**Who needs it, and why**
- Schools, university labs and small workshops that order from our catalogue.
- They print ABS parts with a second plastic for supports or colour, on a bench with people around it.

**The product**
- An enclosed desktop 3D printer for plastic filament, with two extruders.

**Targets**
- Print space of 250 x 250 x 250 mm for each extruder. Both must reach a common area of at least 250 x 180 mm.
- Head speed of 300 mm/s, and layers down to 0.1 mm.
- Nozzles to 300 °C, bed to 110 °C.
- Prints of up to 5 kg.
- 1.75 mm filament, from ABS to flexible grades.
- Room for one 1 kg spool per extruder: 206 mm across, 65 mm wide, 52 mm bore.
- Bench space with the spools on, without the mains plug: 720 mm wide, 520 mm deep, 650 mm high.
- At most 30 kg without filament, for two people to carry.
- The print is in view from the front and both sides, and comes out without tools.
- The user changes a nozzle with hand tools.
- Prints from a memory card without a computer, or over USB.

**Supply and surroundings**
- 220 V, at most 300 W, earthed, with an IEC 60320 C14 inlet.
- Indoors, 15 to 30 °C.

**Making and cost**
- 200 printers a year.
- Works cost of at most 1,500 euros, for a catalogue price near 3,000.
- The maker is a sheet-metal shop with a small machine shop.
- No single tool may cost more than 3,000 euros.
- One fitter builds each printer.

## Design

**Keeping a 5 kg print still**

The heaviest thing in this printer can be the print, so I first decide what moves. A bed that slides front to back is the cheap layout, but a tray 332 mm deep with 250 mm of travel sweeps 582 mm, and the whole printer may be only 520 deep. It would also shake 5 kg at 300 mm/s. So the head moves in X and Y, and the bed only sinks.

A bed on two rails at the back needs fewer parts. But bed and print weigh about 8.7 kg and would hang some 200 mm in front of the rails: 8.7 x 9.81 x 0.2 = 17 N m, which tilts the glass as the print grows. I put a 12 mm profile rail on each corner post and a Tr8 x 2 screw at each side, 372 mm apart. The load is 8.7 x 9.81 = 85 N plus friction, and I count on 300 N from both motors. A full step is 2/200 = 0.01 mm, so a 0.1 mm layer is ten steps. The thread rises 2 mm in a turn of about 22 mm, a slope of 0.09, barely under the friction of greased steel on brass, about 0.1, so holding without a brake is to be tested.

Four rails can fight each other. The carrier therefore lies on four brackets whose 5 mm holes take 3 mm studs, which gives each block 1 mm each way to find its rail. Those nuts are tightened last.

The tray stands on four springs, each pressed from 28 to 22 mm. At 9.3 N/mm that is 56 N each, against about 69 N in all from bed and print, and some 32 N under a solid block in the worst corner, so the print can't lift or sink a corner. Toughened glass 4 mm thick lies on the aluminium tray under two side bars, with a 220 W heating mat and a cork pad below.

**One belt for X and Y**

A motor riding on the beam would add its 0.27 kg to about 2 kg of beam and head. Two crossed belts leave both motors on the frame, but need a second belt level and more idlers. I choose one belt in an H: one 2,090 mm length, six idlers and two fixed motors, which suits the cost.

The price is racking. At 52 N of working force the belt pulls the two ends of the beam opposite ways with 26 N each, 337 mm apart: 8.8 N m. Each end has a long block that takes 4.4 N m. Over half the block's 32 mm body that is 275 N, against a rating of 3.72 kN.

Two motors at 0.3 N m on a pulley radius of 6.37 mm stall at 94 N. Accelerating 2 kg at 5 m/s² takes 10 N, and the head reaches 300 mm/s in 9 mm.

The beam is a 5 mm steel plate under a steel rail. In aluminium, 20 °C of warming would lengthen it by 0.000011 x 20 x 300 = 0.07 mm more than its rail, and the pair would bow.

**Two nozzles back to back**

Feeders on the cabinet would lighten the head, but flexible filament buckles and stretches in a long tube. So both feeders ride on the head. Side by side they would hang on one face of the beam. Back to back, one on each side, they balance over the rail. Their nozzles are 50 mm apart in Y, so of 250 mm travel they share 200.

A 17-size motor turns an 11 mm knurled wheel directly: 0.13 N m / 5.5 mm = 24 N of push. One brass tube runs from 5 mm under the nip to the throat, so the filament has little room to escape, and the tube also lines up feeder, head plate and heat sink.

The throat's neck is 3 mm outside and 2 mm inside. At 300 °C it leaks about 25 W/m K x 3.9 mm² x 240 K / 3 mm = 8 W into the fins, out of a 40 W heater. If a nozzle catches on a print and the drive stalls, the neck sees 94 N x 19 mm / 2.13 mm³ = 840 MPa. Soft stainless would bend, so the throat is 420 steel hardened to 50 HRC, which yields near 1,400 MPa cold. The neck's 0.5 mm radius raises the peak to some 1,260 MPa, so a hot stall is to be tested. A set screw holds its shank and lets it slide 0.5 mm each way to level the two nozzles.

**A cabinet from flat sheet**

A frame of bought profiles would need skins as well. The maker folds sheet, so the skin's supports become the frame: four 2 mm steel posts, a 1.5 mm floor and top frame, and two 2 mm decks for the gantry. Making all the cabinet's steel 3 mm thick would add at least 7 kg to about 15 kg of steel and break the 30 kg limit.

Wall, pane and post lie on each other, 2 mm each. The frame's button heads are 1.65 mm high and disappear in holes in the panes, but for those at the top corners. The front panel could be a hinged door, but two tapered pins and four magnets need no hinge, and the whole front comes away.

The spools decide the outline. On top they would reach 525 + 206 = 731 mm. Behind, on the same hangers, they would make the printer 561 mm deep. They hang at the sides, on 5 mm rod. A full spool is an easy load, but a pupil leaning on the tip with 100 N puts 100 x 110 / 2 / 12.3 = 450 MPa into each leg, so the rod is 42CrMo4, hardened after bending to yield at about 900 MPa. One leg alone could see that much, so its share must be worked out.

The electronics lie in a bay 55 mm deep under the floor. A Z motor 40 mm long leaves no height for a coupling, so each screw is its motor's own shaft.

At 200 a year and 3,000 euros a tool, no stamping die or injection mould makes sense. Sheet and panes are laser-cut, and the metal is folded where needed. Most small aluminium parts are milled or turned. The clear hood is vacuum-formed over one raised tool, the display case is printed, and the rubber feet come from a simple press mould. Rails, motors, belt, bearings, fans, heaters, nozzles and the 24 V supply are bought.

**Leads, building and service**

The head's 22 cores run in a drag chain that lies on its side above the belt, so it bends level and not down onto it. The harness is held at both ends, and no stroke pulls on a plug. Mains crosses the bay in a sheathed cord, clipped close under the floor and above the signal leads.

The fitter starts with the floor and its electronics, then adds posts with rails, carrier and bed, decks, beam, head and belt. Top frame, chain and display follow, then walls, bottom cover, hangers, front and hood. To change a nozzle, the user takes two screws out of a shroud and holds the heater block with a spanner.

**Against the brief**

- Print space: met, 250 mm on each axis for each nozzle. Common area: met, 250 x 200 mm.
- Speed and 0.1 mm layers: force and step size allow them; to be tested. With both axes at 300 mm/s one motor turns 15 times a second.
- Nozzles at 300 °C: heater and sensor are chosen for it; to be tested. Bed at 110 °C: I estimate a loss of 160 W in a chamber at 40 °C against 220 W, or 176 W while the nozzles heat. At 15 °C it is some 217 W, so the nozzles must wait till the chamber warms; to be tested, also in the rear 15 mm, which the mat doesn't reach.
- 5 kg print: the motors have 300 N for 85 N, but their own bearings carry the thrust; to be tested.
- Flexible filament: to be tested. Spools: met, with 76 mm between the hanger's uprights for a 65 mm spool.
- Size: met, 649 x 463 x 588 mm over hangers, knob and hood.
- Mass: I budget 24 kg, or 25.25 with one full spool. The parts add up nearer to 27 kg net, still under 30; to be weighed.
- View: met from the front, partly missed at the sides, where each spool hides nearly a third of the window. Top and rear have no room for the spools, so I ask the buyer whether the rest of the window will do.
- Tool-free removal: the front lifts off by hand, but how easily a cooled print leaves the glass is to be tested.
- Nozzle change: met, though the rear shroud's screws face the back wall and are awkward to reach. Card and USB: openings drawn; printing from both is to be tested.
- 220 V and C14 inlet: met. Earth: wired, but its path through the painted sheets is to be measured. 300 W: bed and nozzle heaters alone draw that much, so the controller heats the bed first, then the nozzles by turns, and meanwhile allows the bed 80 %, 176 + 40 = 216 W in all. At 70 % the bed would get 154 W against a loss of 160 W, and cool slightly from 110 °C. Whether the whole printer then stays under 300 W and each nozzle at 300 °C is to be tested. A 30 °C room: a fan cools the bay; to be tested.
- Cost: not costed; parts and hours must be priced against 1,500 euros, hood tool and foot mould against 3,000 each. One belt, screws that are motor shafts, bought guides and the absence of dies serve it.

With front or hood off, only the mains switch at the back would stop the moving parts. So each of the two carries a magnet that closes a reed switch on the top frame, 3 mm away. Both switches lie in series in the line that keeps the six motor drivers awake: take off either cover, or tear the lead, and every motor goes dead. The controller reads the same line, and once the cover is back it waits for the knob. The head may have been pushed meanwhile, so a print that is opened midway is lost. That the switches trip each time, so near to steel, is to be tested.

Some weak spots stay open. There is no emergency stop but the mains switch; the front needs a button. A sign on front and hood warns of hot nozzles and bed, but the heaters stay on, since a nozzle is changed hot, so a careless hand can still be burnt: opening a cover must cut them too, unless a nozzle change is chosen. The H belt racks the beam; how far must be worked out. The two Z motors share one home switch, so lost steps on one side tilt the bed; the right side needs its own. One fan per nozzle cools both fins and print, and can't be stopped for ABS alone, so the print needs a separate fan. Nothing filters ABS fumes yet; a filter must be added.

design.py (build123d, millimetres) builds the pieces and their assembly, and ends with product, the parts list, where each made piece names the folder of its shop programs. Its other words: bodies: what moves as one, the first standing still; joins: how the copies of a body hold; joints: a tree, each at 0 in the pose drawn; stops: copies that meet at the end of a range; couples: gears, screws, belts and cables; followers: pushed along until they touch; springs: their two ends; cables: drawn only; order: each copy with the way it comes from, and how far; show: about six seconds of the product at work; carries: the load of its use; yearly: how many are made in a year; spec: the ratings, loads, sizes and flows of such a product; drives: what moves each axis; tools: tool points with their payload. Part 1 of 4:

FILE: design.py
import math
from contextlib import contextmanager
from typing import NamedTuple

from build123d import *


TRAVEL, OVERRUN = 250, 1  # the stops lie beyond the travel, so that the home switches trip first
HEAD_X, BEAM_Y = 9, 5
X_ENDS = (-TRAVEL / 2 - OVERRUN, TRAVEL / 2 + OVERRUN)
Y_MIDDLE = -10
Y_ENDS = (Y_MIDDLE + X_ENDS[0], Y_MIDDLE + X_ENDS[1])
Z_UP = 41  # the bed's rise to its upper stop, 0.1 under the nozzles
Z_RANGE = [Z_UP - TRAVEL - OVERRUN, Z_UP]

# Cabinet: wall, pane and post lie on each other
HALF, WALL, PANE, POST_T = 220, 2, 2, 2
POST_OUT = HALF - WALL - PANE
POST_IN = POST_OUT - POST_T
POST_R, POST_FOOT_Z, POST_TOP = 3, 6, 524
POST_NARROW, POST_WIDE, POST_STEP_Z = 180, 141, 24  # the free edges of its two legs
POST_FLARE, POST_FLARE_Z = 10, 113  # the wide leg spreads toward the floor
WALL_HALF, WALL_BOTTOM, WALL_TOP, WALL_CHAMFER = 212, 22, 518, 15
EDGE_BREAK = 0.3  # on the cut edges of the cabinet that a hand meets
WINDOW_CHAMFER, WINDOW_BOTTOM, WINDOW_TOP = 20, 106, 477
WINDOW_WIDE, WINDOW_SIDE = 163, 150
WINDOW_STEP_X, WINDOW_STEP_Z, WINDOW_STEP_CHAMFER = -95, 397, 11
STUD_ZS, STUD_SIDE_Y, STUD_REAR_X = (133, 300, 470), 182, 192
STUD_HOLE, PANE_HOLE, PANE_CLEAR = 5.5, 10, 7.5  # room for the posts' spread and the panes' growth when warm
SLEEVE_D, PANE_BUSH_L, PANE_BUSH_HEAD = 8, PANE + 0.2, (14, 1.2)  # metal sleeves pass the panes, so that no screw or nut bears on acrylic
PIN_AT, PIN_D, PIN_L, PIN_TIP, PIN_HOLE = (200, 340), 10, 20, (3, 8), 10.5  # the tips find their holes from 3.7 aside
MAGNET_X, MAGNET_ZS = 196, (100, 380)
HANDLE_L, HANDLE_H, HANDLE_DEEP, HANDLE_PITCH, HANDLE_ZS = 92, 10, 12, 70, (38, 503)
NAMEPLATE, NAMEPLATE_AT = (65, 17, 0.5), (128, 51)
HOT_SIGN, FRONT_SIGN_AT, HOOD_SIGN_Y = (45, 30, 0.2), (75, 497), -70
FOOT_OUT, FOOT_IN, FOOT_END, FOOT_SOLE, FOOT_H = 224, 210, 181, 6, 18
SKIN = 1.5  # floor, top frame, shrouds and head cover
FLOOR_Z, FLOOR_RIM = 81, 20
BAY_FRONT = 58  # the floor's front flange shuts the bay down to the bottom cover, whether the front panel is on or off
FLOOR_UNDER = FLOOR_Z - SKIN
FLOOR_SLOT, FLOOR_SLOT_AT = (10, 46), (-161, 44)
FLOOR_PINHOLE, FLOOR_PINHOLES, FLOOR_SCREWS = 2.5, [(66, -206), (66, -120)], [(-204, 136), (-204, 164)]
TOP_Z, TOP_RIM, TOP_OPENING = 525, 26, 182
RIM_END = 209.5
FLOOR_SCREW_Z, DECK_SCREW_Z, TOP_SCREW_Z = 69, 432, 515
SIDE_SCREWS = [(150, FLOOR_SCREW_Z), (200, FLOOR_SCREW_Z), (158, DECK_SCREW_Z), (190, DECK_SCREW_Z), (205, TOP_SCREW_Z)]
END_SCREWS = [(200, FLOOR_SCREW_Z), (205, TOP_SCREW_Z)]
COVER_HALF, COVER_T, COVER_RIM, PILLAR_H = 212, 1.2, 8, 55
PILLAR_STUDS = [(-50, -200), (-190, -52), (190, -70), (150, 190)]
PILLARS = PILLAR_STUDS + FLOOR_SCREWS[1:]
LAMP, LAMP_X = (10, 300, 2), 190
GUARD, GUARD_GAP = (23, 14, 6), 3  # reed switches on the top frame, and the gap to their magnets on hood and front
HOOD_GUARD, FRONT_GUARD = (-139, -191), (-91, 507)  # under its sheet, x and y, where the levers don't reach the magnet; behind its front flange, x and z

# Hood
HOOD_WALL, HOOD_BASE, HOOD_CROWN, HOOD_H, HOOD_RIM, HOOD_R, HOOD_BLEND = 1.8, 166, 102, 61, 197, 12, 7
HOOD_MAGNET, HOOD_MAGNET_AT = (6, 2), (160, 189)  # 4 x 4 N on the top frame, against 3 N from the guide tubes
SCOOP_Y, SCOOP_HALF, SCOOP_ROOT, SCOOP_TIP = 55, 42, (108, 55), (248, 8)  # root and tip: x and height of the roof
CORNER_BLOCK, CORNER_BLOCK_H, CORNER_BLOCK_AT = 30, 5, 188

# Spool and hangers
SPOOL_Y, SPOOL_X, SPOOL_D, SPOOL_W, SPOOL_BORE, SPOOL_HUB, SPOOL_CHEEK = SCOOP_Y, 249, 206, 65, 52, 90, 3.5
SPOOL_HOLE, SPOOL_HOLE_R, WINDING_D = 37, 66, 194
ROD, ROD_R, HANGER_HALF = 5, 8, 18
HANGER_START, HANGER_DROP_X, HANGER_TIP_X = 197, 241, 322
HANGER_TOP_Z, HANGER_ARM_Z, HANGER_TIP_Z = 516, 372, 403
SPOOL_Z = HANGER_ARM_Z - math.sqrt(((SPOOL_BORE - ROD) / 2) ** 2 - HANGER_HALF ** 2)
HANGER_BLOCK, HANGER_SCREW_YS = (16, 230, 15), (-80, -27, 27, 80)  # long, to take the spool's moment to the corner
HANGER_HOLE = 5.8  # ISO 273 coarse, as the bent legs stand 0.5 nearer or further apart; the set screws lift each leg against the top of its bore

# Display
DISPLAY_X, DISPLAY_Z = (-213, -113), (418, 519)
SCREEN, SCREEN_AT, LCD, LCD_ROW = (70, 42), (-168, 479.5), (76, 52), 23.75
KNOB_AT, KNOB_D, KNOB_H, KNOB_SKIRT, KNOB_CAP = (-130, 434), 12, 14, (16, 2.5), 9
FACE_SCREWS, CASE_SCREW = [(-176, 513), (-122, 479.5)], (-122, 513)
CASE_X, CASE_Z, CASE_DEEP, CASE_WALL = (-209, -115), (424, 508), 26, 2
PANEL_BOARD_DEEP, PANEL_BOARD_POSTS = 14, [(-199, 433), (-147, 433), (-123, 448)]
PANEL_PLUG_AT, CONTRAST_AT = (-178, 446), (-135, 472)
CARD_Y, CARD_Z = (-207, -189), (466, 496)  # a fingertip passes it, to push the card in and to let it spring out
ENCODER_PINS, ENCODER_LUG, ENCODER_H = [(7.5, -2.5), (7.5, 0), (7.5, 2.5), (-7, -2.5), (-7, 2.5)], 5.6, 6.5

# Electronics bay
PCB = 1.6
BOARD, BOARD_AT, BOARD_DROP = (150, 120), (-135, -132), 8
BOARD_POSTS = [(-88, -187), (-88, -141), (-88, -96), (-140, -93), (-168, -135), (-203, -125), (-203, -187)]
BOARD_Z = FLOOR_UNDER - BOARD_DROP
DRIVER_X, DRIVER_PITCH = -51, 17.5  # on the board
SOCKETS = {  # the middle of each socket on the board
    **{name: (DRIVER_X + DRIVER_PITCH * k, 54) for k, name in enumerate(("A", "B", "Z1", "Z2", "E1", "E2"))},
    "supply": (69, 44), "bed": (69, 14), "heater 1": (69, -12), "heater 2": (69, -32), "USB": (-68, -32), "display": (-53, -8), "guards": (-53, 8),
    **{name: (-66 + 10.5 * k, -54) for k, name in enumerate(("X home", "Y home", "Z home", "T1", "T2", "T bed", "fan 1", "fan 2", "lamp 1", "lamp 2", "bay fan"))}}
USB_Y, USB_Z, USB_OPENING = BOARD_AT[1] - SOCKETS["USB"][1], 64, (16, 15)
SUPPLY, SUPPLY_AT, SUPPLY_HOLES = (215, 115, 30), (93, -153), (150, 50)
INLET_AT, INLET_CUT = (0, 46), (47.5, 27.5)  # IEC 60320 C14 with switch and fuse
WALL_EARTH_AT, EARTH_AT, COVER_EARTH_AT = (60, INLET_AT[1]), (110, 150), (110, 60)  # the coat is masked round these studs
CORD_D, CORD_X, CORD_CLIP_YS = 6, -28, (140, -10, -160)  # the sheathed mains cord, close under the floor
CORD_STUDS = [(CORD_X - CORD_D / 2 - 6, y) for y in CORD_CLIP_YS]
BAY_FAN, BAY_FAN_AT, VENT_W = (60, 15, 50, 57), (-142, -146), 4  # side, depth, hole pitch and bore; it blows outside air up at the drivers
REAR_LEFT, LEAD_AT, LEAD_HOLE, REAR_RIGHT, RISER_HOLE = (-190, 197), (-190, -198), 20, (190, 194), 25  # cable holes in the floor; each passes its leads' plugs
GROMMET_GRIP = 1.5  # the most that a grommet's flange overlaps its hole, so that it can be squeezed in
HARNESS_D, TUBE_D, TUBE_CLIP_X = 8, 4, 204
CORNER_Y, TIE_X, TIES = 204.5, 193, [(-1, 1, 215), (-1, 1, 455), (1, 1, 215), (1, 1, 455), (-1, -1, 250)]  # the leads in the corners; each tie's corner and height

# Miniature profile rail 12 with long block, and NEMA 17 motors
RAIL_W, RAIL_H, RAIL_PITCH, RAIL_SINK = 12, 8, 25, 4.5
BLOCK_L, BLOCK_W, BLOCK_H, BLOCK_GAP, BLOCK_HOLES = 45.4, 27, 13, 3, 20
RAIL_L, Z_RAIL_L = 300, 330
RAIL_SCREWS = [s * RAIL_PITCH * k for s in (-1, 1) for k in (1.5, 3.5, 5.5)]
STOP_OFFSET, CLINCH_D, PRESS, BEARING_FIT, LEAD_IN = 10, 4.2, 0.02, 0.01, 0.3
MOTOR, MOTOR_HOLES, PILOT, SHAFT, SHAFT_L = 42.3, 31, 22, 5, 24
AXIS_MOTOR_L, FEED_MOTOR_L = 40, 34

# Z axis
Z_RAIL_Y, Z_RAIL_Z, Z_BLOCK_Z = 153, 249, 350
Z_RAIL_SCREWS = [Z_RAIL_Z + 3 * RAIL_PITCH * k for k in range(-2, 3)]
Z_STOPS = (Z_BLOCK_Z + Z_RANGE[0] - (BLOCK_L + CLINCH_D) / 2, Z_BLOCK_Z + Z_UP + (BLOCK_L + CLINCH_D) / 2)
SCREW_X, SCREW_D, SCREW_LEAD, SCREW_L = 186, 8, 2, 340
Z_PLATE, Z_PLATE_POSTS, Z_MOTOR_Z = (46, 70, 2), (30, 58), 69
HOUSING, HOUSING_EAR, HOUSING_SCREW = (20, 36, 8), 3, 13.5
NUT_D, NUT_FLANGE, NUT_BARREL, NUT_HOLES, RISER_H = 22, 3.5, 10.2, 16, 14.5
STEEL = 2  # decks and carrier
CARRIER_Z, CARRIER_Y, CARRIER_RIM, CARRIER_NOSE = 335, (-194, 168), 14, 143
CARRIER_HALF = POST_IN - BLOCK_H
BRACKET, BRACKET_STUD_X, BRACKET_PITCH, BRACKET_HOLE = (26, 30, 37), 185, 18, 5  # the holes let each block find its rail, 1 each way, before the nuts are tightened
CARRIER_WINDOW, CARRIER_WINDOW_Y = (320, 266), -21
TRAY_Z, TRAY_T, TRAY_HALF, TRAY_Y, TRAY_RIM, TRAY_NOSE = 359, 2, 160, (-186, 146), 10, 131
BED_Y = sum(TRAY_Y) / 2
LEVELLERS = [(x, y) for x in (-140, 140) for y in (-174, 134)]
GLASS, BAR, BAR_SCREW_X, BAR_PITCH = (297, 324, 4), (14, 322, 8), 152.5, 240
MAT, PAD = (280, 290, 1.5), (292, 296, 6)  # 220 W, against a loss of 160 W at 110 C in a chamber at 40 C
BED_LEAD_X, BED_CLIP_Y, MAT_PATCH = 120, 158, (14, 20, 3)
BED_SPRING = dict(wire=1.2, outer=8, active_coils=7, free_length=28, fitted_length=TRAY_Z - TRAY_T - CARRIER_Z)  # 4 x 56 N, against 69 N of bed and print

# Gantry
DECK_Z, DECK_IN, DECK_END, DECK_RIM, DECK_LIP, DECK_TAB = 421, 164, 199, 18, 12, 19
DECK_TAB_Y = (-85, 10)
Y_RAIL_X = 183
BEAM_Z, BEAM_T, BEAM_HALF, BEAM_END, BEAM_END_HALF = DECK_Z + BLOCK_H, 5, 15, (155, 198), 30
BEAM_TOP = BEAM_Z + BEAM_T
MOTOR_X, MOTOR_Y, MOTOR_SLIDE, FRONT_IDLER_Y = 175, 173, 6, -180
BELT_Z, BELT_W, BELT_PITCH, BELT_BACK, BELT_LAND, BELT_TIP = 445, 6, 2, 0.38, 0.25, 0.95  # GT2, from its pitch line
BELT_RUN = 16.5  # its runs from the beam's middle
PULLEY_TEETH = 20
PULLEY_R = PULLEY_TEETH * BELT_PITCH / (2 * math.pi)
IDLER_D, IDLER_FLANGE, IDLER_H, IDLER_TRACK, SPACER_H = 13, 16, 9.5, (1, 8), 1.5
IDLER_Z = BELT_Z - sum(IDLER_TRACK) / 2
BEAM_IDLER_X, BEAM_IDLER_Y = MOTOR_X - PULLEY_R - IDLER_D / 2 - BELT_BACK, BELT_RUN + IDLER_D / 2 + BELT_BACK
FRONT_IDLER_X = MOTOR_X - PULLEY_R + IDLER_D / 2 + BELT_TIP
BEARING_623, BEARING_688 = (3, 5.2, 10, 4), (8, 10.6, 16, 5)  # bore, inner ring, outside, width
SWITCH_T, SWITCH_HOLES, SWITCH_HINGE, SWITCH_SWING = 6.4, 9.5, (-8.6, 7.6), 12.5
SWITCH_PRESSED, SWITCH_SLIDE = 8, 2  # the lever trips 8.8 from its holes; Y is set in slots, Z by a screw

# Head: two modules back to back; their sizes count from the filament, with -y outward
PLATE_Z, PLATE = BEAM_TOP + BLOCK_H, (54, 80, 5)
PLATE_TOP = PLATE_Z + PLATE[2]
NOZZLE_Y = 25
SINK_HALF, SINK_Y, SINK_H, SINK_CORE, FIN_GAP, FIN_PITCH, FINS = 14, (-12, 5.5), 29, -4.5, 1.5, 3, 8
SINK_SCREWS = [(-8, 0.5), (8, 0.5)]
THROAT_LOW, THROAT_NECK, THROAT_HIGH, SHANK_D, NECK_D, PATH_D = 5.5, 3, 12, 5.94, 3, 2
HOT_GAP, THROAT_SET, THROAT_SCREW_Z = 2.4, 0.5, 7  # the shank slides so far each way, to level the two nozzles
HOT_HALF, HOT_Y, HOT_H, HOT_BORE_Z, HEATER_Y, SENSOR_Y, HOT_SCREW_X = 10, (-12.5, 9), 11, 7, -7.7, 5.8, -7
HOT_Z = PLATE_Z - SINK_H - HOT_GAP - HOT_H
NOZZLE_L = 11
NOZZLE_Z = HOT_Z + HOT_H - THROAT_LOW - NOZZLE_L
FEED_AXIS, FEED_FACE, FEED_WALL, FEEDER_H = (6.2, 23), 13, 4, 50.5
GUIDE_X, GUIDE_Y, GUIDE_GAP, FEEDER_FOOT = -6, (-4, 17), 14, (-19, 5.5)
FEEDER_SCREWS, COVER_SCREW_Y, WIRE_HOLE, WIRE_HOLE_AT = [(-15.5, 0), (-15.5, 9.5)], 11, 8, (-21, -9)  # the cartridge passes its grommet
SPIGOT_D, SPIGOT_PLAY, SPIGOT_COLLAR, SPIGOT_FUNNEL, FUNNEL_ANGLE, NIP_GAP = 5, 0.04, (5.8, 1), 4.4, 60, 5  # one tube from under the nip to the throat lines up feeder, plate and sink
WHEEL_D, WHEEL_X, WHEEL_SCREW_X = 11, (-9, 4), -5.5
LEVER_X, LEVER_TOP, PINCH_Y, TENSION_Z = (3.5, 8.9), 64, -5.6, 44  # at its stop the lever leaves 1.3 for filament of 1.75
LEVER_SWING = 3  # 22 N on the thumb tab over the cover open the nip to 2.1
PIVOT = (FEED_AXIS[0] - MOTOR_HOLES / 2, FEED_AXIS[1] - MOTOR_HOLES / 2)
BUSH_D, BUSH_L = 5, 5.6
LEVER_SPRING = dict(wire=0.8, outer=5.4, active_coils=5, free_length=12, fitted_length=10)
CLAMP_X, CLAMP_HALF, CLAMP_LUG, CLAMP_Y, CLAMP_H, CLAMP_SCREW_Y, CLAMP_SLOT = 19.5, 7, 4.5, (-25, -18.7, -13.8), 12, -21.2, 0.8
CLAMP_TEETH = [BELT_PITCH * k for k in range(-3, 4)]
HEAD_FAN, FAN_Z = (30, 10, 24, 27.6), 434
FAN, FAN_T, FAN_HOLES, FAN_BORE = HEAD_FAN
SHROUD_HALF, SHROUD_WING, SHROUD_GAP, SHROUD_WAIST, SHROUD_MOUTH, SHROUD_SCREW_X = 26.5, 41.3, 20, -9, (12, -25), 8
HEAD_COVER, HEAD_COVER_RIM, COVER_NOTCH = (100, 82), 30, (50, 22)
COVER_WINDOW, COVER_TAB_X = ((-12, 6), (19, 37.5)), (20, 45)  # round the rear tube and thumb tab; the tab carries the drag chain
HEAD_BOARD, HEAD_BOARD_AT, HEAD_BOARD_POSTS = (38, 34), (28, 21), [(41, 9), (14, 32)]
X_SWITCH_AT, EAR = (-30.5, -12.5), (-33.5, (-20.5, -4.5))  # the switch rides on an ear of the head plate, so that the beam has no lead
X_STRIKER_AT, X_STRIKER_L = (X_ENDS[0] + X_SWITCH_AT[0] - SWITCH_PRESSED - 2, -7), 30  # a pin that meets the lever near its tip
Y_SWITCH_AT = (-199.5, Y_ENDS[0] - BLOCK_L / 2 - SWITCH_PRESSED)
Y_STOPS = (Y_ENDS[0] - (BLOCK_L + CLINCH_D) / 2, Y_ENDS[1] + (BLOCK_L + CLINCH_D) / 2)
X_STOP = X_ENDS[1] + BLOCK_L / 2 + 2
Z_SWITCH_Y, Z_SWITCH_Z = -55, 407
STRIKER_AT = (-DECK_IN - STEEL - SWITCH_T / 2, Z_SWITCH_Y - 6)

# Drag chain 10 x 10, R18: it lies on its side behind the head, 28 over the belt, and bends one way only, so that it can't sag or touch the rear wall
CHAIN_H, CHAIN_W, CHAIN_PITCH, CHAIN_LINKS, CHAIN_Z = 15, 17, 20, 19, 485  # the far corner needs 370 of its 380
CHAIN_END_L, CHAIN_FLOOR, CHAIN_SCREWS = 29, 1.5, (13, 23)  # from an end link's pin
CHAIN_TONGUE, TONGUE_HEAD, CHAIN_TIE = (7, 2), 2, (2.5, 1)  # the head's end link has a tongue, to which the harness is tied
PAIRS, PAIR_PITCH, PAIR_ROW = 11, 2.4, 4  # the harness's 22 cores lie in the chain as loose twisted pairs
CHAIN_FIXED_X, CHAIN_HEAD_X = 70, 14  # with the head at the rear left the bend stays 6 off the post
ANCHOR_SCREW_X, ANCHOR_SCREW_Z = 40, 506
ANCHOR_X, ANCHOR_Z, ANCHOR_CLIP_X = (-48, 122), (CHAIN_Z - CHAIN_W / 2, 512), 114

# Metric coarse threads, and screw heads: diameter, height, key
PITCH = {2: 0.4, 3: 0.5, 4: 0.7, 6: 1}
CLEAR = {2: 2.4, 3: 3.4, 4: 4.5}
BUTTON = {3: (5.7, 1.65, 2), 4: (7.6, 2.2, 2.5)}
CAP = {2: (3.8, 2, 1.5), 3: (5.5, 3, 2.5), 4: (7, 4, 3)}
NUT = {2: (4, 1.6), 3: (5.5, 2.4), 4: (7, 3.2)}
SUNK_HEAD, WIDE_WASHER = 6.72, (3.2, 9, 0.8)  # M3, ISO 10642 and ISO 7093

UP, DOWN, LEFT, RIGHT, FRONT, BACK = (0, 0, 1), (0, 0, -1), (-1, 0, 0), (1, 0, 0), (0, -1, 0), (0, 1, 0)
SIDES = (-1, 1)
LOW, HIGH = (Align.CENTER, Align.CENTER, Align.MIN), (Align.CENTER, Align.CENTER, Align.MAX)


# ---------------------------------------------------------------- features

class Bore(NamedTuple):
    """A drilled hole from its mouth. A blind one runs on as a core hole and ends in the drill's point."""
    at: tuple
    along: tuple
    d: float
    depth: float
    tapped: bool = False
    blind: bool = False
    reamed: bool = False

    @property
    def core(self):
        return self.d - PITCH[self.d] if self.tapped else self.d

    @property
    def drilled(self):
        return self.depth + 3 * PITCH[self.d] if self.tapped and self.blind else self.depth


def tap(at, along, d, depth, blind=False):
    return Bore(at, along, d, depth, True, blind)


def drill(bores):
    """Cuts the holes from the part that is being built."""
    cutters = []
    for b in bores:
        cutters.append(Solid.make_cylinder(b.d / 2, b.depth, Plane(b.at, z_dir=b.along)))
        if b.blind:
            end = Plane(b.at, z_dir=b.along).offset(b.drilled)
            cutters[-1] = cutters[-1].fuse(Solid.make_cylinder(b.core / 2, b.drilled, Plane(b.at, z_dir=b.along)), Solid.make_cone(b.core / 2, 0, 0.3 * b.core, end))
    add(cutters, mode=Mode.SUBTRACT)


def block(xs, ys, zs, mode=Mode.ADD):
    """A box between two values on each axis."""
    with Locations((sum(xs) / 2, sum(ys) / 2, sum(zs) / 2)):
        Box(*(abs(b - a) for a, b in (xs, ys, zs)), mode=mode)


def outline(points):
    """A closed outline in the sketch that is being built; a third number rounds that corner."""
    face = Face(Wire.make_polygon([p[:2] for p in points]))
    for x, y, r in (p for p in points if len(p) == 3):
        face = face.fillet_2d(r, [face.vertices().sort_by_distance((x, y, 0))[0]])
    return face if face.normal_at().Z > 0 else -face


def chamfered(xs, ys, c):
    (x0, x1), (y0, y1) = xs, ys
    return [(x0 + c, y0), (x1 - c, y0), (x1, y0 + c), (x1, y1 - c), (x1 - c, y1), (x0 + c, y1), (x0, y1 - c), (x0, y0 + c)]


def square(a, b=None):
    """The four corners of a hole pattern."""
    return [(sx * a / 2, sy * (b or a) / 2) for sx in SIDES for sy in SIDES]


def flange(a, b, t, leg):
    """A square bend of inner radius t along the edge a-b of a sheet on z = 0 to t, whose metal lies to the left. leg: outside height, up or down."""
    a, b = Vector(*a), Vector(*b)
    along, sign = (b - a).normalized(), math.copysign(1, leg)
    across = Plane(a + Vector(0, 0, t / 2), x_dir=along.cross(Vector(UP)), z_dir=-along)
    with BuildPart() as bend:
        with BuildSketch(across):
            with Locations((0, sign * 1.5 * t)):
                Circle(2 * t)
                Circle(t, mode=Mode.SUBTRACT)
            with Locations((t, sign * t / 2)):
                Rectangle(2 * t, 2 * t, mode=Mode.INTERSECT)
            with Locations((1.5 * t, (leg + sign * t) / 2)):
                Rectangle(t, abs(leg) - 2 * t)
        extrude(amount=(b - a).length, dir=along)
    return bend.part


def turned(profile):
    """A body of revolution about z from (radius, z) corners."""
    with BuildPart() as body:
        with BuildSketch(Plane.XZ):
            add(outline(profile))
        revolve(axis=Axis.Z)
    return body.part


def pan(half, t, leg, front=None):
    """A square sheet with four flanges of that outside half width; the front one may have a leg of its own."""
    flat, end = half - 2 * t, half - 3 * t
    corners = chamfered((-flat, flat), (-flat, flat), flat - end)
    with BuildPart() as tray:
        with BuildSketch():
            add(outline(corners))
        extrude(amount=t)
        add([flange(a, b, t, own) for a, b, own in zip(corners[::2], corners[1::2], (front or leg, leg, leg, leg))])
    return tray.part


def clinch(at, along, t=SKIN):
    """The hole for a clinch nut, which sits at its far end."""
    return Bore(at, along, CLINCH_D, t)


def rim_nuts(z, level):
    """For the posts' screws, in the flanges of a pan whose underside lies at level."""
    holes = [clinch((sx * POST_IN, sy * y, h - level), (-sx, 0, 0)) for y, h in SIDE_SCREWS if h == z for sx in SIDES for sy in SIDES]
    return holes + [clinch((sx * x, sy * POST_IN, h - level), (0, -sy, 0)) for x, h in END_SCREWS if h == z for sx in SIDES for sy in SIDES]


HOLES, CLINCHES = {}, {}  # each piece's drilled holes and clinch nuts, in its own coordinates

# ---------------------------------------------------------------- frame


def post(hand, display=False):
    """The folded angle at the rear right corner (hand 1) or the rear left (-1); half a turn puts it at the front."""
    with BuildPart() as angle:
        with BuildSketch(Plane.XY.offset(POST_FOOT_Z)):
            add(outline([(hand * POST_OUT, POST_WIDE), (hand * POST_OUT, POST_OUT, POST_R + POST_T), (hand * POST_NARROW, POST_OUT),
                         (hand * POST_NARROW, POST_IN), (hand * POST_IN, POST_IN, POST_R), (hand * POST_IN, POST_WIDE)]))
        extrude(amount=POST_TOP - POST_FOOT_Z)
        block((hand * POST_IN, hand * POST_OUT), (POST_WIDE, POST_NARROW), (POST_FOOT_Z, POST_STEP_Z), Mode.SUBTRACT)
        with BuildSketch(Plane.YZ.offset(hand * (POST_IN + POST_T / 2))):
            add(outline([(POST_WIDE, POST_FLARE_Z), (POST_WIDE - POST_FLARE, FLOOR_Z), (POST_WIDE - POST_FLARE, POST_STEP_Z), (POST_WIDE, POST_STEP_Z)]))
        extrude(amount=POST_T / 2, both=True)
        side = [(y, z, CLEAR[3]) for y, z in SIDE_SCREWS] + [(STUD_SIDE_Y, z, STUD_HOLE) for z in STUD_ZS] + [(Z_RAIL_Y + STOP_OFFSET, z, CLINCH_D) for z in Z_STOPS]
        end = [(x, z, CLEAR[3]) for x, z in END_SCREWS] + [(STUD_REAR_X, z, STUD_HOLE) for z in STUD_ZS] + [(*PIN_AT, PIN_HOLE)] * (hand < 0 or display)
        drill([Bore((hand * POST_IN, y, z), (hand, 0, 0), d, POST_T) for y, z, d in side] + [Bore((hand * x, POST_IN, z), BACK, d, POST_T) for x, z, d in end] + post_nuts(hand))
        if display:
            block((POST_NARROW, -CASE_X[0] + 0.5), (POST_IN, POST_OUT), (CASE_Z[0] - 0.5, CASE_Z[1] + 0.5), Mode.SUBTRACT)
            block((POST_IN, POST_OUT), [-y for y in CARD_Y], CARD_Z, Mode.SUBTRACT)
    return angle.part


def post_nuts(hand):
    return [clinch((hand * POST_IN, Z_RAIL_Y, z), (hand, 0, 0), POST_T) for z in Z_RAIL_SCREWS]


CLINCHES["Right post"] = CLINCHES["Display post"] = post_nuts(1)
CLINCHES["Left post"] = post_nuts(-1)


def make_right_post():
    return post(1)


def make_left_post():
    return post(-1)


def make_display_post():
    return post(1, display=True)


def make_foot():
    def ell(out, inside, end, r):
        return outline([(out, end), (out, out, r), (end, out), (end, inside), (inside, inside, 1), (inside, end)])
    with BuildPart() as foot:
        with BuildSketch():
            add(ell(FOOT_OUT, FOOT_IN, FOOT_END - 2, 6))
        extrude(amount=FOOT_SOLE)
        with BuildSketch(Plane.XY.offset(FOOT_SOLE)):
            add(ell(FOOT_OUT - 3, FOOT_IN + 1, FOOT_END - 0.5, 6))
        with BuildSketch(Plane.XY.offset(FOOT_H)):
            add(ell(FOOT_OUT - 5, FOOT_IN + 2, FOOT_END, 6))
        loft(ruled=True)
        with BuildSketch(Plane.XY.offset(POST_FOOT_Z)):  # the post's slot
            add(outline([(POST_OUT, FOOT_END - 5), (POST_OUT, POST_OUT, POST_R + POST_T), (FOOT_END - 5, POST_OUT), (FOOT_END - 5, POST_IN), (POST_IN, POST_IN, POST_R), (POST_IN, FOOT_END - 5)]))
        extrude(amount=FOOT_H, mode=Mode.SUBTRACT)
    return foot.part


Z_PLATE_AT = [(s * SCREW_X + x, y) for s in SIDES for x, y in square(*Z_PLATE_POSTS)]
SUPPLY_SCREWS = [(SUPPLY_AT[0] + x, SUPPLY_AT[1] + y) for x, y in square(*SUPPLY_HOLES)]
CLINCHES["Floor"] = rim_nuts(FLOOR_SCREW_Z, FLOOR_UNDER) + [clinch((s * SCREW_X, k * HOUSING_SCREW, SKIN), DOWN) for s in SIDES for k in SIDES]


def make_floor():
    with BuildPart() as floor:
        add(pan(POST_IN, SKIN, -FLOOR_RIM, -BAY_FRONT))
        with BuildSketch():
            for points, d in (([(s * SCREW_X, 0) for s in SIDES], SCREW_D + 3), (Z_PLATE_AT, CLINCH_D), (BOARD_POSTS + FLOOR_SCREWS, CLEAR[3]), (SUPPLY_SCREWS, CLEAR[4]),
                              (PILLAR_STUDS + CORD_STUDS, 3), ([EARTH_AT], 4), (FLOOR_PINHOLES, FLOOR_PINHOLE), ([REAR_RIGHT], RISER_HOLE), ([LEAD_AT, REAR_LEFT], LEAD_HOLE)):
                with Locations(*points):
                    Circle(d / 2)
            with Locations(FLOOR_SLOT_AT):
                RectangleRounded(*FLOOR_SLOT, 1)
        extrude(amount=SKIN, mode=Mode.SUBTRACT)
        block((-POST_IN, SKIN - POST_IN), (USB_Y - USB_OPENING[0] / 2, USB_Y + USB_OPENING[0] / 2), (SKIN - FLOOR_RIM, USB_Z + USB_OPENING[1] / 2 - FLOOR_UNDER), Mode.SUBTRACT)
        drill(CLINCHES["Floor"])
    return floor.part


TOP_UNDER = TOP_Z - SKIN
TUBE_CLIP_OFFSET = TUBE_D / 2 + 6
CLINCHES["Top frame"] = (rim_nuts(TOP_SCREW_Z, TOP_UNDER) + [clinch((x, -POST_IN, z - TOP_UNDER), BACK) for x, z in (FACE_SCREWS[0], CASE_SCREW)]
                         + [clinch((s * ANCHOR_SCREW_X, POST_IN - SKIN, ANCHOR_SCREW_Z - TOP_UNDER), BACK) for s in SIDES])


def make_top_frame():
    with BuildPart() as frame:
        add(pan(POST_IN, SKIN, -TOP_RIM))
        with BuildSketch():
            add(outline([(*p, 2) for p in chamfered((-TOP_OPENING, TOP_OPENING), (-TOP_OPENING, TOP_OPENING), 20)]))
            with Locations(*square(2 * CORNER_BLOCK_AT), *[(s * TUBE_CLIP_X, SCOOP_Y + s * TUBE_CLIP_OFFSET) for s in SIDES]):
                Circle(CLEAR[3] / 2)
        extrude(amount=SKIN, mode=Mode.SUBTRACT)
        block((-RIM_END, CASE_X[1] + 0.5), (-POST_IN, SKIN - POST_IN), (SKIN - TOP_RIM, CASE_Z[1] + 0.5 - TOP_UNDER), Mode.SUBTRACT)  # room for the display
        for_hanger = [(k * HANGER_HALF, HANGER_HOLE) for k in SIDES] + [(y, CLEAR[3]) for y in HANGER_SCREW_YS]
        drill(CLINCHES["Top frame"] + [Bore((s * POST_IN, SPOOL_Y + y, HANGER_TOP_Z - TOP_UNDER), (-s, 0, 0), d, SKIN) for s in SIDES for y, d in for_hanger])
    return frame.part


ANCHOR_Y, CLIP_REACH = POST_IN - SKIN - STEEL, HARNESS_D / 2 + 6
CLINCHES["Chain anchor"] = [clinch((x, z, STEEL), DOWN, STEEL) for x, z in [(CHAIN_FIXED_X + x, CHAIN_Z) for x in CHAIN_SCREWS] + [(ANCHOR_CLIP_X, CHAIN_Z + CLIP_REACH)]]


def make_chain_anchor():  # it hangs on the top frame's rear flange
    (x0, x1), (z0, z1) = ANCHOR_X, ANCHOR_Z
    with BuildPart() as anchor:
        with BuildSketch():
            add(outline([(x0, TOP_Z - TOP_RIM, 3), (ANCHOR_SCREW_X, z0), (x1, z0, 3), (x1, z1, 3), (x0, z1, 3)]))
            with Locations(*[(s * ANCHOR_SCREW_X, ANCHOR_SCREW_Z) for s in SIDES]):
                Circle(CLEAR[3] / 2, mode=Mode.SUBTRACT)
        extrude(amount=STEEL)
        drill(CLINCHES["Chain anchor"])
    return anchor.part


BAY_FAN_STUDS = [(BAY_FAN_AT[0] + x, BAY_FAN_AT[1] + y) for x, y in square(BAY_FAN[2])]


def make_bottom_cover():  # its corners pass the feet
    flat, end, corner = COVER_HALF - 2 * COVER_T, FOOT_END - 3, FOOT_IN - 4
    quarter = [Vector(-end, -flat), Vector(end, -flat), Vector(end, -corner), Vector(corner, -corner), Vector(corner, -end)]
    corners = [tuple(p.rotate(Axis.Z, 90 * k))[:2] for k in range(4) for p in quarter]
    with BuildPart() as cover:
        with BuildSketch():
            add(outline(corners))
        extrude(amount=COVER_T)
        add([flange(a, b, COVER_T, COVER_RIM) for a, b in zip(corners[::5], corners[1::5])])
        with BuildSketch():
            with Locations(*PILLARS):
                Circle(CLEAR[3] / 2)
            with Locations(COVER_EARTH_AT, *BAY_FAN_STUDS):
                Circle(2)
            with Locations((SUPPLY_AT[0] + 30, SUPPLY_AT[1]), (-130, 90), (110, -30)):
                with GridLocations(10, 0, 12, 1):
                    SlotOverall(70, VENT_W, rotation=90)
            for x in range(-24, 25, 6):  # the fan's grille
                with Locations((BAY_FAN_AT[0] + x, BAY_FAN_AT[1])):
                    SlotOverall(round(math.sqrt(BAY_FAN[3] ** 2 - 4 * x ** 2)), VENT_W, rotation=90)
        extrude(amount=COVER_T, mode=Mode.SUBTRACT)
    return cover.part


# ---------------------------------------------------------------- walls: x across, y up, z outward on the front and the right

def wall_outline(inset=0):
    return chamfered((inset - WALL_HALF, WALL_HALF - inset), (WALL_BOTTOM + inset, WALL_TOP - inset), WALL_CHAMFER)


def front_outline(inset=0):
    x, z = DISPLAY_X[1] + 1 + inset, DISPLAY_Z[0] - 1 - inset
    points = wall_outline(inset)
    return points[:5] + [(x, WALL_TOP - inset), (x, z, 1), (inset - WALL_HALF, z), points[7]]


def left_outline(inset=0):
    y, (z0, z1) = CARD_Y[1] + 3, CARD_Z
    points = wall_outline(inset)
    return points[:7] + [(inset - WALL_HALF, z1 + 1), (y, z1 + 1, 2), (y, z0 - 1, 2), (inset - WALL_HALF, z0 - 1), points[7]]


def window(half):
    return chamfered((-half, half), (WINDOW_BOTTOM, WINDOW_TOP), WINDOW_CHAMFER)


def opening(at, size):
    return chamfered((at[0] - size[0] / 2, at[0] + size[0] / 2), (at[1] - size[1] / 2, at[1] + size[1] / 2), 0.8)


def both(points, d):
    return [(s * x, z, d) for x, z in points for s in SIDES]


def panel(edge, t, windows, holes):
    with BuildPart() as sheet:
        with BuildSketch():
            add(outline(edge))
            for corners in windows:
                add(outline(corners), mode=Mode.SUBTRACT)
            for x, z, d in holes:
                with Locations((x, z)):
                    Circle(d / 2, mode=Mode.SUBTRACT)
        extrude(amount=t)
    return sheet.part


SIDE_STUDS, REAR_STUDS, FRONT_PINS = [(STUD_SIDE_Y, z) for z in STUD_ZS], [(STUD_REAR_X, z) for z in STUD_ZS], [PIN_AT]
HANDLE_SCREWS, MAGNETS = [(HANDLE_PITCH / 2, z) for z in HANDLE_ZS], [(MAGNET_X, z) for z in MAGNET_ZS]
HANGER_NOTCHES = [[(y - r, WALL_TOP + 1), (y - r, HANGER_TOP_Z - r, 2.5), (y + r, HANGER_TOP_Z - r, 2.5), (y + r, WALL_TOP + 1)] for y, r in ((SPOOL_Y + s * HANGER_HALF, ROD / 2 + 0.75) for s in SIDES)]
SIDE_PANE_HOLES = both(SIDE_STUDS, PANE_HOLE) + both(SIDE_SCREWS[:-1] + [(Z_RAIL_Y, z) for z in Z_RAIL_SCREWS], PANE_CLEAR)
USB_WINDOW = opening((USB_Y, USB_Z), USB_OPENING)


def make_right_wall():
    return panel(wall_outline(), WALL, [window(WINDOW_SIDE), *HANGER_NOTCHES], both(SIDE_STUDS, 4))


def make_left_wall():
    return panel(left_outline(), WALL, [window(WINDOW_SIDE), USB_WINDOW, *HANGER_NOTCHES], both(SIDE_STUDS, 4))


def make_rear_wall():
    return panel(wall_outline(), WALL, [window(WINDOW_WIDE), opening(INLET_AT, INLET_CUT)], both(REAR_STUDS, 4) + [(*WALL_EARTH_AT, 4)])


def make_front_panel():
    c, k, x, z = WINDOW_CHAMFER, WINDOW_STEP_CHAMFER, WINDOW_STEP_X, WINDOW_STEP_Z
    corners = chamfered((-WINDOW_WIDE, WINDOW_WIDE), (FLOOR_Z, WINDOW_TOP), c)
    stepped = corners[:5] + [(x + c, WINDOW_TOP), (x, WINDOW_TOP - c), (x, z + k), (x - k, z), (c - WINDOW_WIDE, z), (-WINDOW_WIDE, z - c), corners[7]]
    return panel(front_outline(), WALL, [stepped], both(FRONT_PINS, 4) + both(HANDLE_SCREWS, CLEAR[3]))


def make_right_pane():
    return panel(wall_outline(1), PANE, HANGER_NOTCHES, SIDE_PANE_HOLES)


def make_left_pane():
    return panel(left_outline(1), PANE, [USB_WINDOW, *HANGER_NOTCHES], SIDE_PANE_HOLES)


def make_rear_pane():
    (x, z), (w, h) = INLET_AT, INLET_CUT
    room = chamfered((x - w / 2 - 3, WALL_EARTH_AT[0] + 25), (z - h / 2 - 3, z + h / 2 + 3), 0.8)  # for the inlet and the earth stud
    return panel(wall_outline(1), PANE, [room], both(REAR_STUDS, PANE_HOLE) + both(END_SCREWS[:1], PANE_CLEAR))


def make_front_pane():
    return panel(front_outline(1), PANE, [], both(FRONT_PINS, PIN_D + 1.5) + both(HANDLE_SCREWS, PANE_HOLE) + both(MAGNETS, 11.5) + both(END_SCREWS[:1], PANE_CLEAR))


PANE_BUSH_H = PANE_BUSH_L + PANE_BUSH_HEAD[1]


def make_pane_bush():  # the handle's screw clamps it to the panel, and its head keeps the pane
    bore, sleeve, head = CLEAR[3] / 2, SLEEVE_D / 2, PANE_BUSH_HEAD[0] / 2
    return turned([(bore, 0), (sleeve, 0), (sleeve, PANE_BUSH_L), (head, PANE_BUSH_L), (head, PANE_BUSH_H), (SUNK_HEAD / 2, PANE_BUSH_H), (bore, PANE_BUSH_H - SUNK_HEAD / 2 + bore)])


HOLES["Guide pin"] = [tap((0, 0, 0), UP, 4, 9.5, blind=True)]


def make_guide_pin():
    with BuildPart() as pin:
        add(turned([(0, 0), (PIN_D / 2, 0), (PIN_D / 2, PIN_L - PIN_TIP[1]), (PIN_TIP[0] / 2, PIN_L), (0, PIN_L)]))
        drill(HOLES["Guide pin"])
    return pin.part


HANDLE_OUTLINE = chamfered((-HANDLE_L / 2, HANDLE_L / 2), (-HANDLE_H / 2, HANDLE_H / 2), 2)
HOLES["Handle"] = [tap((s * HANDLE_PITCH / 2, 0, 0), UP, 3, 7, blind=True) for s in SIDES]


def make_handle():
    with BuildPart() as handle:
        with BuildSketch():
            add(outline(HANDLE_OUTLINE))
        extrude(amount=HANDLE_DEEP)
        drill(HOLES["Handle"])
    return handle.part


def make_nameplate():
    with BuildPart() as plate:
        with BuildSketch():
            RectangleRounded(*NAMEPLATE[:2], 1)
        extrude(amount=NAMEPLATE[2])
    return plate.part


# ---------------------------------------------------------------- hood and spool hanger

def hood_form(skin):
    """The forming tool's shape, grown by skin: a flat pyramid with a filament scoop on each side."""
    lean, fall = math.atan2(HOOD_H, HOOD_BASE - HOOD_CROWN), math.atan2(SCOOP_ROOT[1] - SCOOP_TIP[1], SCOOP_TIP[0] - SCOOP_ROOT[0])
    sunk, reach = 20, SCOOP_TIP[0] + 22
    with BuildPart() as pyramid:
        for z in (-sunk, HOOD_H + skin):
            with BuildSketch(Plane.XY.offset(z)):
                side = 2 * (HOOD_BASE - z / math.tan(lean) + skin / math.sin(lean))
                Rectangle(side, side)
        loft(ruled=True)
        fillet(pyramid.edges().filter_by(lambda e: e.center().Z > 0), HOOD_R + skin)
    start = SCOOP_ROOT[0] - 4
    roof = SCOOP_ROOT[1] + 4 * math.tan(fall) + skin / math.cos(fall)
    half, drop = SCOOP_HALF + 0.4 * skin, roof + 2
    with BuildPart() as scoop:
        with BuildSketch(Plane.YZ.offset(start)):
            add(outline([(SCOOP_Y - half - drop, roof - drop), (SCOOP_Y + half + drop, roof - drop), (SCOOP_Y + half, roof, HOOD_R + skin), (SCOOP_Y - half, roof, HOOD_R + skin)]))
        extrude(amount=(reach - start) / math.cos(fall), dir=(math.cos(fall), 0, -math.sin(fall)))
    with BuildPart() as form:
        add(pyramid.part)
        block((-reach - 10, reach + 10), (-HOOD_RIM - 30, HOOD_RIM + 30), (-sunk, skin))
        fillet([e for wire in form.faces().filter_by(Plane.XY).group_by(Axis.Z)[1][0].inner_wires() for e in wire.edges()], HOOD_BLEND - skin)
        add([scoop.part, scoop.part.mirror(Plane.YZ)])
        split(bisect_by=Plane.XY.offset(-sunk))
    return form.part


def hood_outline():
    notch, ear = CORNER_BLOCK_AT - CORNER_BLOCK / 2 - 0.5, SCOOP_HALF + 32
    right = [(notch, -HOOD_RIM), (notch, -notch, 4), (HOOD_RIM, -notch), (HOOD_RIM, SCOOP_Y - ear, 6), (SCOOP_TIP[0], SCOOP_Y - SCOOP_HALF), (SCOOP_TIP[0], SCOOP_Y + SCOOP_HALF),
             (HOOD_RIM, SCOOP_Y + ear, 6), (HOOD_RIM, notch), (notch, notch, 4), (notch, HOOD_RIM)]
    return right + [(-p[0], *p[1:]) for p in reversed(right)]


HOLES["Hood"] = [Bore((x, y, HOOD_WALL), DOWN, HOOD_MAGNET[0] + 0.1, HOOD_WALL) for x, y in square(*[2 * v for v in HOOD_MAGNET_AT])]


def make_hood():
    outer, inner = hood_form(HOOD_WALL), hood_form(0)
    with BuildPart() as hood:
        with BuildSketch(Plane.XY.offset(-5)):
            add(outline(hood_outline()))
        extrude(amount=2 * HOOD_H)
        add(outer, mode=Mode.INTERSECT)
        add(inner, mode=Mode.SUBTRACT)
        drill(HOLES["Hood"])
    return hood.part


HOLES["Corner block"] = [tap((0, 0, 0), UP, 3, CORNER_BLOCK_H)]


def make_corner_block():
    with BuildPart() as corner:
        Box(CORNER_BLOCK, CORNER_BLOCK, CORNER_BLOCK_H, align=LOW)
        chamfer(corner.edges().filter_by(Axis.Z), 4)
        drill(HOLES["Corner block"])
    return corner.part


HANGER_SIDE = [(HANGER_START, HANGER_TOP_Z), (HANGER_DROP_X, HANGER_TOP_Z), (HANGER_DROP_X, HANGER_ARM_Z), (HANGER_TIP_X, HANGER_ARM_Z), (HANGER_TIP_X, HANGER_TIP_Z)]
HANGER_PATH = [(x, -HANGER_HALF, z) for x, z in HANGER_SIDE] + [(x, HANGER_HALF, z) for x, z in reversed(HANGER_SIDE)]


def make_hanger():
    with BuildPart() as hanger:
        with BuildLine():
            FilletPolyline(*HANGER_PATH, radius=ROD_R)
        with BuildSketch(Plane(HANGER_PATH[0], z_dir=RIGHT)):
            Circle(ROD / 2)
        sweep()
    return hanger.part


HANGER_SECTION = [(-HANGER_BLOCK[0], -HANGER_BLOCK[2] / 2), (0, -HANGER_BLOCK[2] / 2), (0, HANGER_BLOCK[2] / 2 - SKIN), (-SKIN, HANGER_BLOCK[2] / 2), (-HANGER_BLOCK[0], HANGER_BLOCK[2] / 2)]
HOLES["Hanger block"] = ([Bore((0, s * HANGER_HALF, (ROD - HANGER_HOLE) / 2), LEFT, HANGER_HOLE, HANGER_BLOCK[0]) for s in SIDES] + [tap((0, y, 0), LEFT, 3, 8, blind=True) for y in HANGER_SCREW_YS]
                         + [tap((-HANGER_BLOCK[0] / 2, s * HANGER_HALF, -HANGER_BLOCK[2] / 2), UP, 4, HANGER_BLOCK[2] / 2 - 1.4) for s in SIDES]
                         + [tap((TUBE_CLIP_X - POST_IN + SKIN, TUBE_CLIP_OFFSET, HANGER_BLOCK[2] / 2), DOWN, 3, 6, blind=True)])


def make_hanger_block():  # it lies in the top frame's fold
    with BuildPart() as holder:
        with BuildSketch(Plane.XZ):
            add(outline(HANGER_SECTION))
        extrude(amount=HANGER_BLOCK[1] / 2, both=True)
        drill(HOLES["Hanger block"])
    return holder.part


# ---------------------------------------------------------------- display: as the walls, z = 0 behind its face

DISPLAY_OUTLINE = [(DISPLAY_X[0], DISPLAY_Z[0], 2), (DISPLAY_X[1], DISPLAY_Z[0], 2), (DISPLAY_X[1], DISPLAY_Z[1], 2), (DISPLAY_X[0] + WALL_CHAMFER + 2, DISPLAY_Z[1]), (DISPLAY_X[0], DISPLAY_Z[1] - WALL_CHAMFER - 2)]


def make_display_face():
    screen = [(SCREEN_AT[0] + sx * SCREEN[0] / 2, SCREEN_AT[1] + sy * SCREEN[1] / 2, 2.5) for sx, sy in ((-1, -1), (1, -1), (1, 1), (-1, 1))]
    return panel(DISPLAY_OUTLINE, WALL, [screen], [(*KNOB_AT, 7)] + [(*p, CLEAR[3]) for p in FACE_SCREWS] + [(*p, CLINCH_D) for p in PANEL_BOARD_POSTS])

def make_display_case():
    seat, (x0, x1), (z0, z1) = HALF - POST_OUT, CASE_X, CASE_Z
    with BuildPart() as case:
        with BuildSketch():
            add(outline(DISPLAY_OUTLINE))
        extrude(amount=-seat)
        block(CASE_X, CASE_Z, (-CASE_DEEP, 0))
        block((0.5 - POST_NARROW, x1), (z1, DISPLAY_Z[1] - 1), (POST_IN - HALF, 0))  # bears on the top frame
        block((x0 + CASE_WALL, x1 - CASE_WALL), (z0 + CASE_WALL, z1 - CASE_WALL), (CASE_WALL - CASE_DEEP, 0), Mode.SUBTRACT)
        block((FACE_SCREWS[1][0] - 4.5, x1), (FACE_SCREWS[1][1] - 4.5, FACE_SCREWS[1][1] + 4.5), (-CASE_DEEP, 0))
        block((x0 - 0.5, x0 + CASE_WALL), CARD_Z, (CASE_WALL - CASE_DEEP, 0), Mode.SUBTRACT)  # for the card socket
        block((PANEL_PLUG_AT[0] - 15, PANEL_PLUG_AT[0] + 15), (PANEL_PLUG_AT[1] - 5, PANEL_PLUG_AT[1] + 5), (-CASE_DEEP, CASE_WALL - CASE_DEEP), Mode.SUBTRACT)  # for the plug
        block((LEAD_AT[0] - 8, LEAD_AT[0] + 8), (z0, z0 + CASE_WALL), (CASE_WALL - CASE_DEEP, 11 - CASE_DEEP), Mode.SUBTRACT)  # for the lead with its plug
        drill([Bore((*FACE_SCREWS[0], 0), DOWN, CLEAR[3], 6), Bore((*CASE_SCREW, 0), DOWN, CLEAR[3], 6), Bore((*CASE_SCREW, 0), DOWN, 6.5, 2.5), Bore((*FACE_SCREWS[1], 0), DOWN, 4, 6),
               Bore((*CONTRAST_AT, -CASE_DEEP), UP, 5, CASE_WALL)])
    return case.part


PANEL_BOARD_OUTLINE = [(-206, 426.5), (-118, 426.5), (-118, 455), (-128, 455, 1), (-128, 505.5), (-206, 505.5)]
CARD_AT = (193.4, sum(CARD_Z) / 2)  # the push-push socket's middle
CARD_PEGS = [(CARD_AT[0] - 12.75, CARD_AT[1] + y) for y in (-11.9, 10.5)]


def make_display_board():
    with BuildPart() as board:
        with BuildSketch():
            add(outline([(-p[0], *p[1:]) for p in PANEL_BOARD_OUTLINE]))  # its parts face the chamber
            with Locations(*[(-x, y) for x, y in PANEL_BOARD_POSTS]):
                Circle(1.6, mode=Mode.SUBTRACT)
            with Locations(*CARD_PEGS):
                Circle(0.65, mode=Mode.SUBTRACT)
            with Locations((-KNOB_AT[0], KNOB_AT[1])):
                with Locations(*[(-x, y) for x, y in ENCODER_PINS]):
                    Circle(0.5, mode=Mode.SUBTRACT)
                with Locations((0, ENCODER_LUG), (0, -ENCODER_LUG)):
                    SlotOverall(2.8, 1.5, mode=Mode.SUBTRACT)
        extrude(amount=PCB)
    return board.part


BOARD_HOLES = [(x - BOARD_AT[0], BOARD_AT[1] - y) for x, y in BOARD_POSTS]


def make_main_board():
    with BuildPart() as board:
        with BuildSketch():
            Rectangle(*BOARD)
            with Locations(*BOARD_HOLES):
                Circle(1.6, mode=Mode.SUBTRACT)
        extrude(amount=PCB)
    return board.part


# ---------------------------------------------------------------- Z axis and bed

def make_z_motor_plate():
    with BuildPart() as plate:
        with BuildSketch():
            RectangleRounded(*Z_PLATE[:2], 3)
            Circle(PILOT / 2 + 0.1, mode=Mode.SUBTRACT)
            with Locations(*square(MOTOR_HOLES), *square(*Z_PLATE_POSTS)):
                Circle(CLEAR[3] / 2, mode=Mode.SUBTRACT)
        extrude(amount=Z_PLATE[2])
    return plate.part


HOUSING_SEAT = BEARING_688[2] - BEARING_FIT
HOLES["Bearing housing"] = [Bore((0, s * HOUSING_SCREW, HOUSING_EAR), DOWN, CLEAR[3], HOUSING_EAR) for s in SIDES] + [Bore((0, 0, HOUSING[2]), DOWN, 13, HOUSING[2])]


def make_bearing_housing():
    with BuildPart() as housing:
        with BuildSketch():
            SlotOverall(HOUSING[1], HOUSING[0], rotation=90)
        extrude(amount=HOUSING_EAR)
        Cylinder(HOUSING[0] / 2, HOUSING[2], align=LOW)
        drill(HOLES["Bearing housing"])
        with Locations((0, 0, HOUSING[2])):
            CounterSinkHole(HOUSING_SEAT / 2, HOUSING_SEAT / 2 + LEAD_IN, BEARING_688[3], 90)
    return housing.part


NUT_SCREWS = [(NUT_HOLES / 2 * math.cos(a), NUT_HOLES / 2 * math.sin(a)) for a in (math.radians(45 + 90 * k) for k in range(4))]
RISER_PROFILE = [(NUT_BARREL / 2 + 0.15, 0), (NUT_D / 2, 0), (NUT_D / 2, RISER_H), (NUT_BARREL / 2 + 0.15, RISER_H)]
HOLES["Nut riser"] = [tap((x, y, RISER_H), DOWN, 3, RISER_H) for x, y in NUT_SCREWS]


def make_nut_riser():
    with BuildPart() as riser:
        add(turned(RISER_PROFILE))
        drill(HOLES["Nut riser"])
    return riser.part


CARRIER_UNDER = CARRIER_Z - STEEL
BRACKET_STUDS = [(sx * BRACKET_STUD_X, sy * Z_RAIL_Y + k * BRACKET_PITCH / 2) for sx in SIDES for sy in SIDES for k in SIDES]
BED_CLIP_AT = (BED_LEAD_X - CORD_D / 2 - 6, BED_CLIP_Y)
HOLES["Carrier"] = [Bore((s * SCREW_X + x, y, STEEL), DOWN, 3.6, STEEL) for s in SIDES for x, y in NUT_SCREWS] + [Bore((*STRIKER_AT, STEEL), DOWN, CLEAR[4], STEEL)]
CLINCHES["Carrier"] = [clinch((*BED_CLIP_AT, STEEL), DOWN, STEEL)]


def make_carrier():
    edge, (front, rear), side = CARRIER_HALF - 2 * STEEL, CARRIER_Y, Z_RAIL_Y - BRACKET[1] / 2 - 3
    inside = edge - 2  # it passes the brackets' screws on its way down
    right = [(CARRIER_NOSE, front), (inside, -rear - 4), (inside, -side), (edge, -side), (edge, side), (inside, side), (inside, rear)]
    corners = right + [(-x, y) for x, y in reversed(right)]
    with BuildPart() as carrier:
        with BuildSketch():
            add(outline(corners))
            with Locations((0, CARRIER_WINDOW_Y)):
                RectangleRounded(*CARRIER_WINDOW, 10, mode=Mode.SUBTRACT)
            for points, d in ((LEVELLERS, CLEAR[4]), ([(s * SCREW_X, 0) for s in SIDES], SCREW_D + 2), (BRACKET_STUDS, 3)):
                with Locations(*points):
                    Circle(d / 2, mode=Mode.SUBTRACT)
        extrude(amount=STEEL)
        for a, b in (corners[-2:], (corners[-1], corners[0]), corners[:2]):
            a, b = Vector(*a), Vector(*b)
            gap = (b - a).normalized() * 0.5
            add(flange(a + gap, b - gap, STEEL, -CARRIER_RIM))
        add(flange((TRAY_HALF, rear), (-TRAY_HALF, rear), STEEL, -CARRIER_RIM))
        add([flange((s * edge, -s * side), (s * edge, s * side), STEEL, -CARRIER_RIM) for s in SIDES])
        drill(HOLES["Carrier"] + CLINCHES["Carrier"])
    return carrier.part


BRACKET_Z = CARRIER_UNDER - STEEL
HOLES["Block bracket"] = [Bore((0, y, Z_BLOCK_Z + z - BRACKET_Z), LEFT, CLEAR[3], STEEL) for y, z in square(BLOCK_HOLES)]


def make_block_bracket():  # x = 0 bears on the block; the carrier lies on its foot
    reach, width, height = BRACKET
    with BuildPart() as bracket:
        block((-reach, -2 * STEEL), (-width / 2, width / 2), (0, STEEL))
        add(flange((-2 * STEEL, -width / 2), (-2 * STEEL, width / 2), STEEL, height))
        drill(HOLES["Block bracket"] + [Bore((BRACKET_STUD_X - CARRIER_HALF, k * BRACKET_PITCH / 2, 0), UP, BRACKET_HOLE, STEEL) for k in SIDES])
    return bracket.part


BAR_SCREWS = [(sx * BAR_SCREW_X, BED_Y + sy * BAR_PITCH / 2) for sx in SIDES for sy in SIDES]
HOLES["Tray"] = CLINCHES["Tray"] = [clinch((x, y, TRAY_T), DOWN, TRAY_T) for x, y in BAR_SCREWS]


def make_tray():
    x, y0, y1 = TRAY_HALF - 2 * TRAY_T, TRAY_Y[0] + 2 * TRAY_T, TRAY_Y[1] - 2 * TRAY_T
    with BuildPart() as tray:
        block((-x, x), (y0, y1), (0, TRAY_T))
        for a, b in (((-TRAY_NOSE, y0), (TRAY_NOSE, y0)), ((x, y0), (x, y1)), ((TRAY_NOSE, y1), (-TRAY_NOSE, y1)), ((-x, y1), (-x, y0))):
            add(flange(a, b, TRAY_T, -TRAY_RIM))
        drill(HOLES["Tray"] + [Bore((*p, 0), UP, 4, TRAY_T) for p in LEVELLERS])
    return tray.part


BAR_EDGE, BAR_LIP, BAR_SINK = TRAY_HALF - BAR_SCREW_X, 3, 4
BAR_REBATE, GLASS_STRIP = GLASS[2] + 1, (BAR_LIP, BAR[1], 1.5)  # the strip is squeezed by a third
HOLES["Glass bar"] = [Bore((0, s * BAR_PITCH / 2, BAR[2]), DOWN, CLEAR[3], BAR[2]) for s in SIDES]
BAR_SINKS = [b._replace(d=6, depth=BAR_SINK) for b in HOLES["Glass bar"]]


def make_glass_bar():
    with BuildPart() as bar:
        block((BAR_EDGE - BAR[0], BAR_EDGE), (-BAR[1] / 2, BAR[1] / 2), (0, BAR[2]))
        block((BAR_EDGE - BAR[0], BAR_EDGE - BAR[0] + BAR_LIP), (-BAR[1] / 2, BAR[1] / 2), (0, BAR_REBATE), Mode.SUBTRACT)
        drill(HOLES["Glass bar"] + BAR_SINKS)
    return bar.part


MAT_PATCHES = [(0, 0), (0, 40), (BED_LEAD_X, 120)]  # thermistor, thermal fuse and the lead's joint


def make_bed_pad():
    with BuildPart() as pad:
        with BuildSketch():
            RectangleRounded(*PAD[:2], 5)
            with Locations(*MAT_PATCHES[:2]):
                Rectangle(MAT_PATCH[0] + 4, MAT_PATCH[1] + 4, mode=Mode.SUBTRACT)
            with Locations((BED_LEAD_X, PAD[1] / 2)):
                Rectangle(MAT_PATCH[0] + 4, PAD[1] - 2 * MAT_PATCHES[2][1] + MAT_PATCH[1] + 4, mode=Mode.SUBTRACT)
        extrude(amount=PAD[2])
    return pad.part


def coil(spring):
    with BuildPart() as tube:
        Cylinder(spring["outer"] / 2, spring["fitted_length"], align=LOW)
        Hole(spring["outer"] / 2 - spring["wire"])
    return tube.part


def make_bed_spring():
    return coil(BED_SPRING)
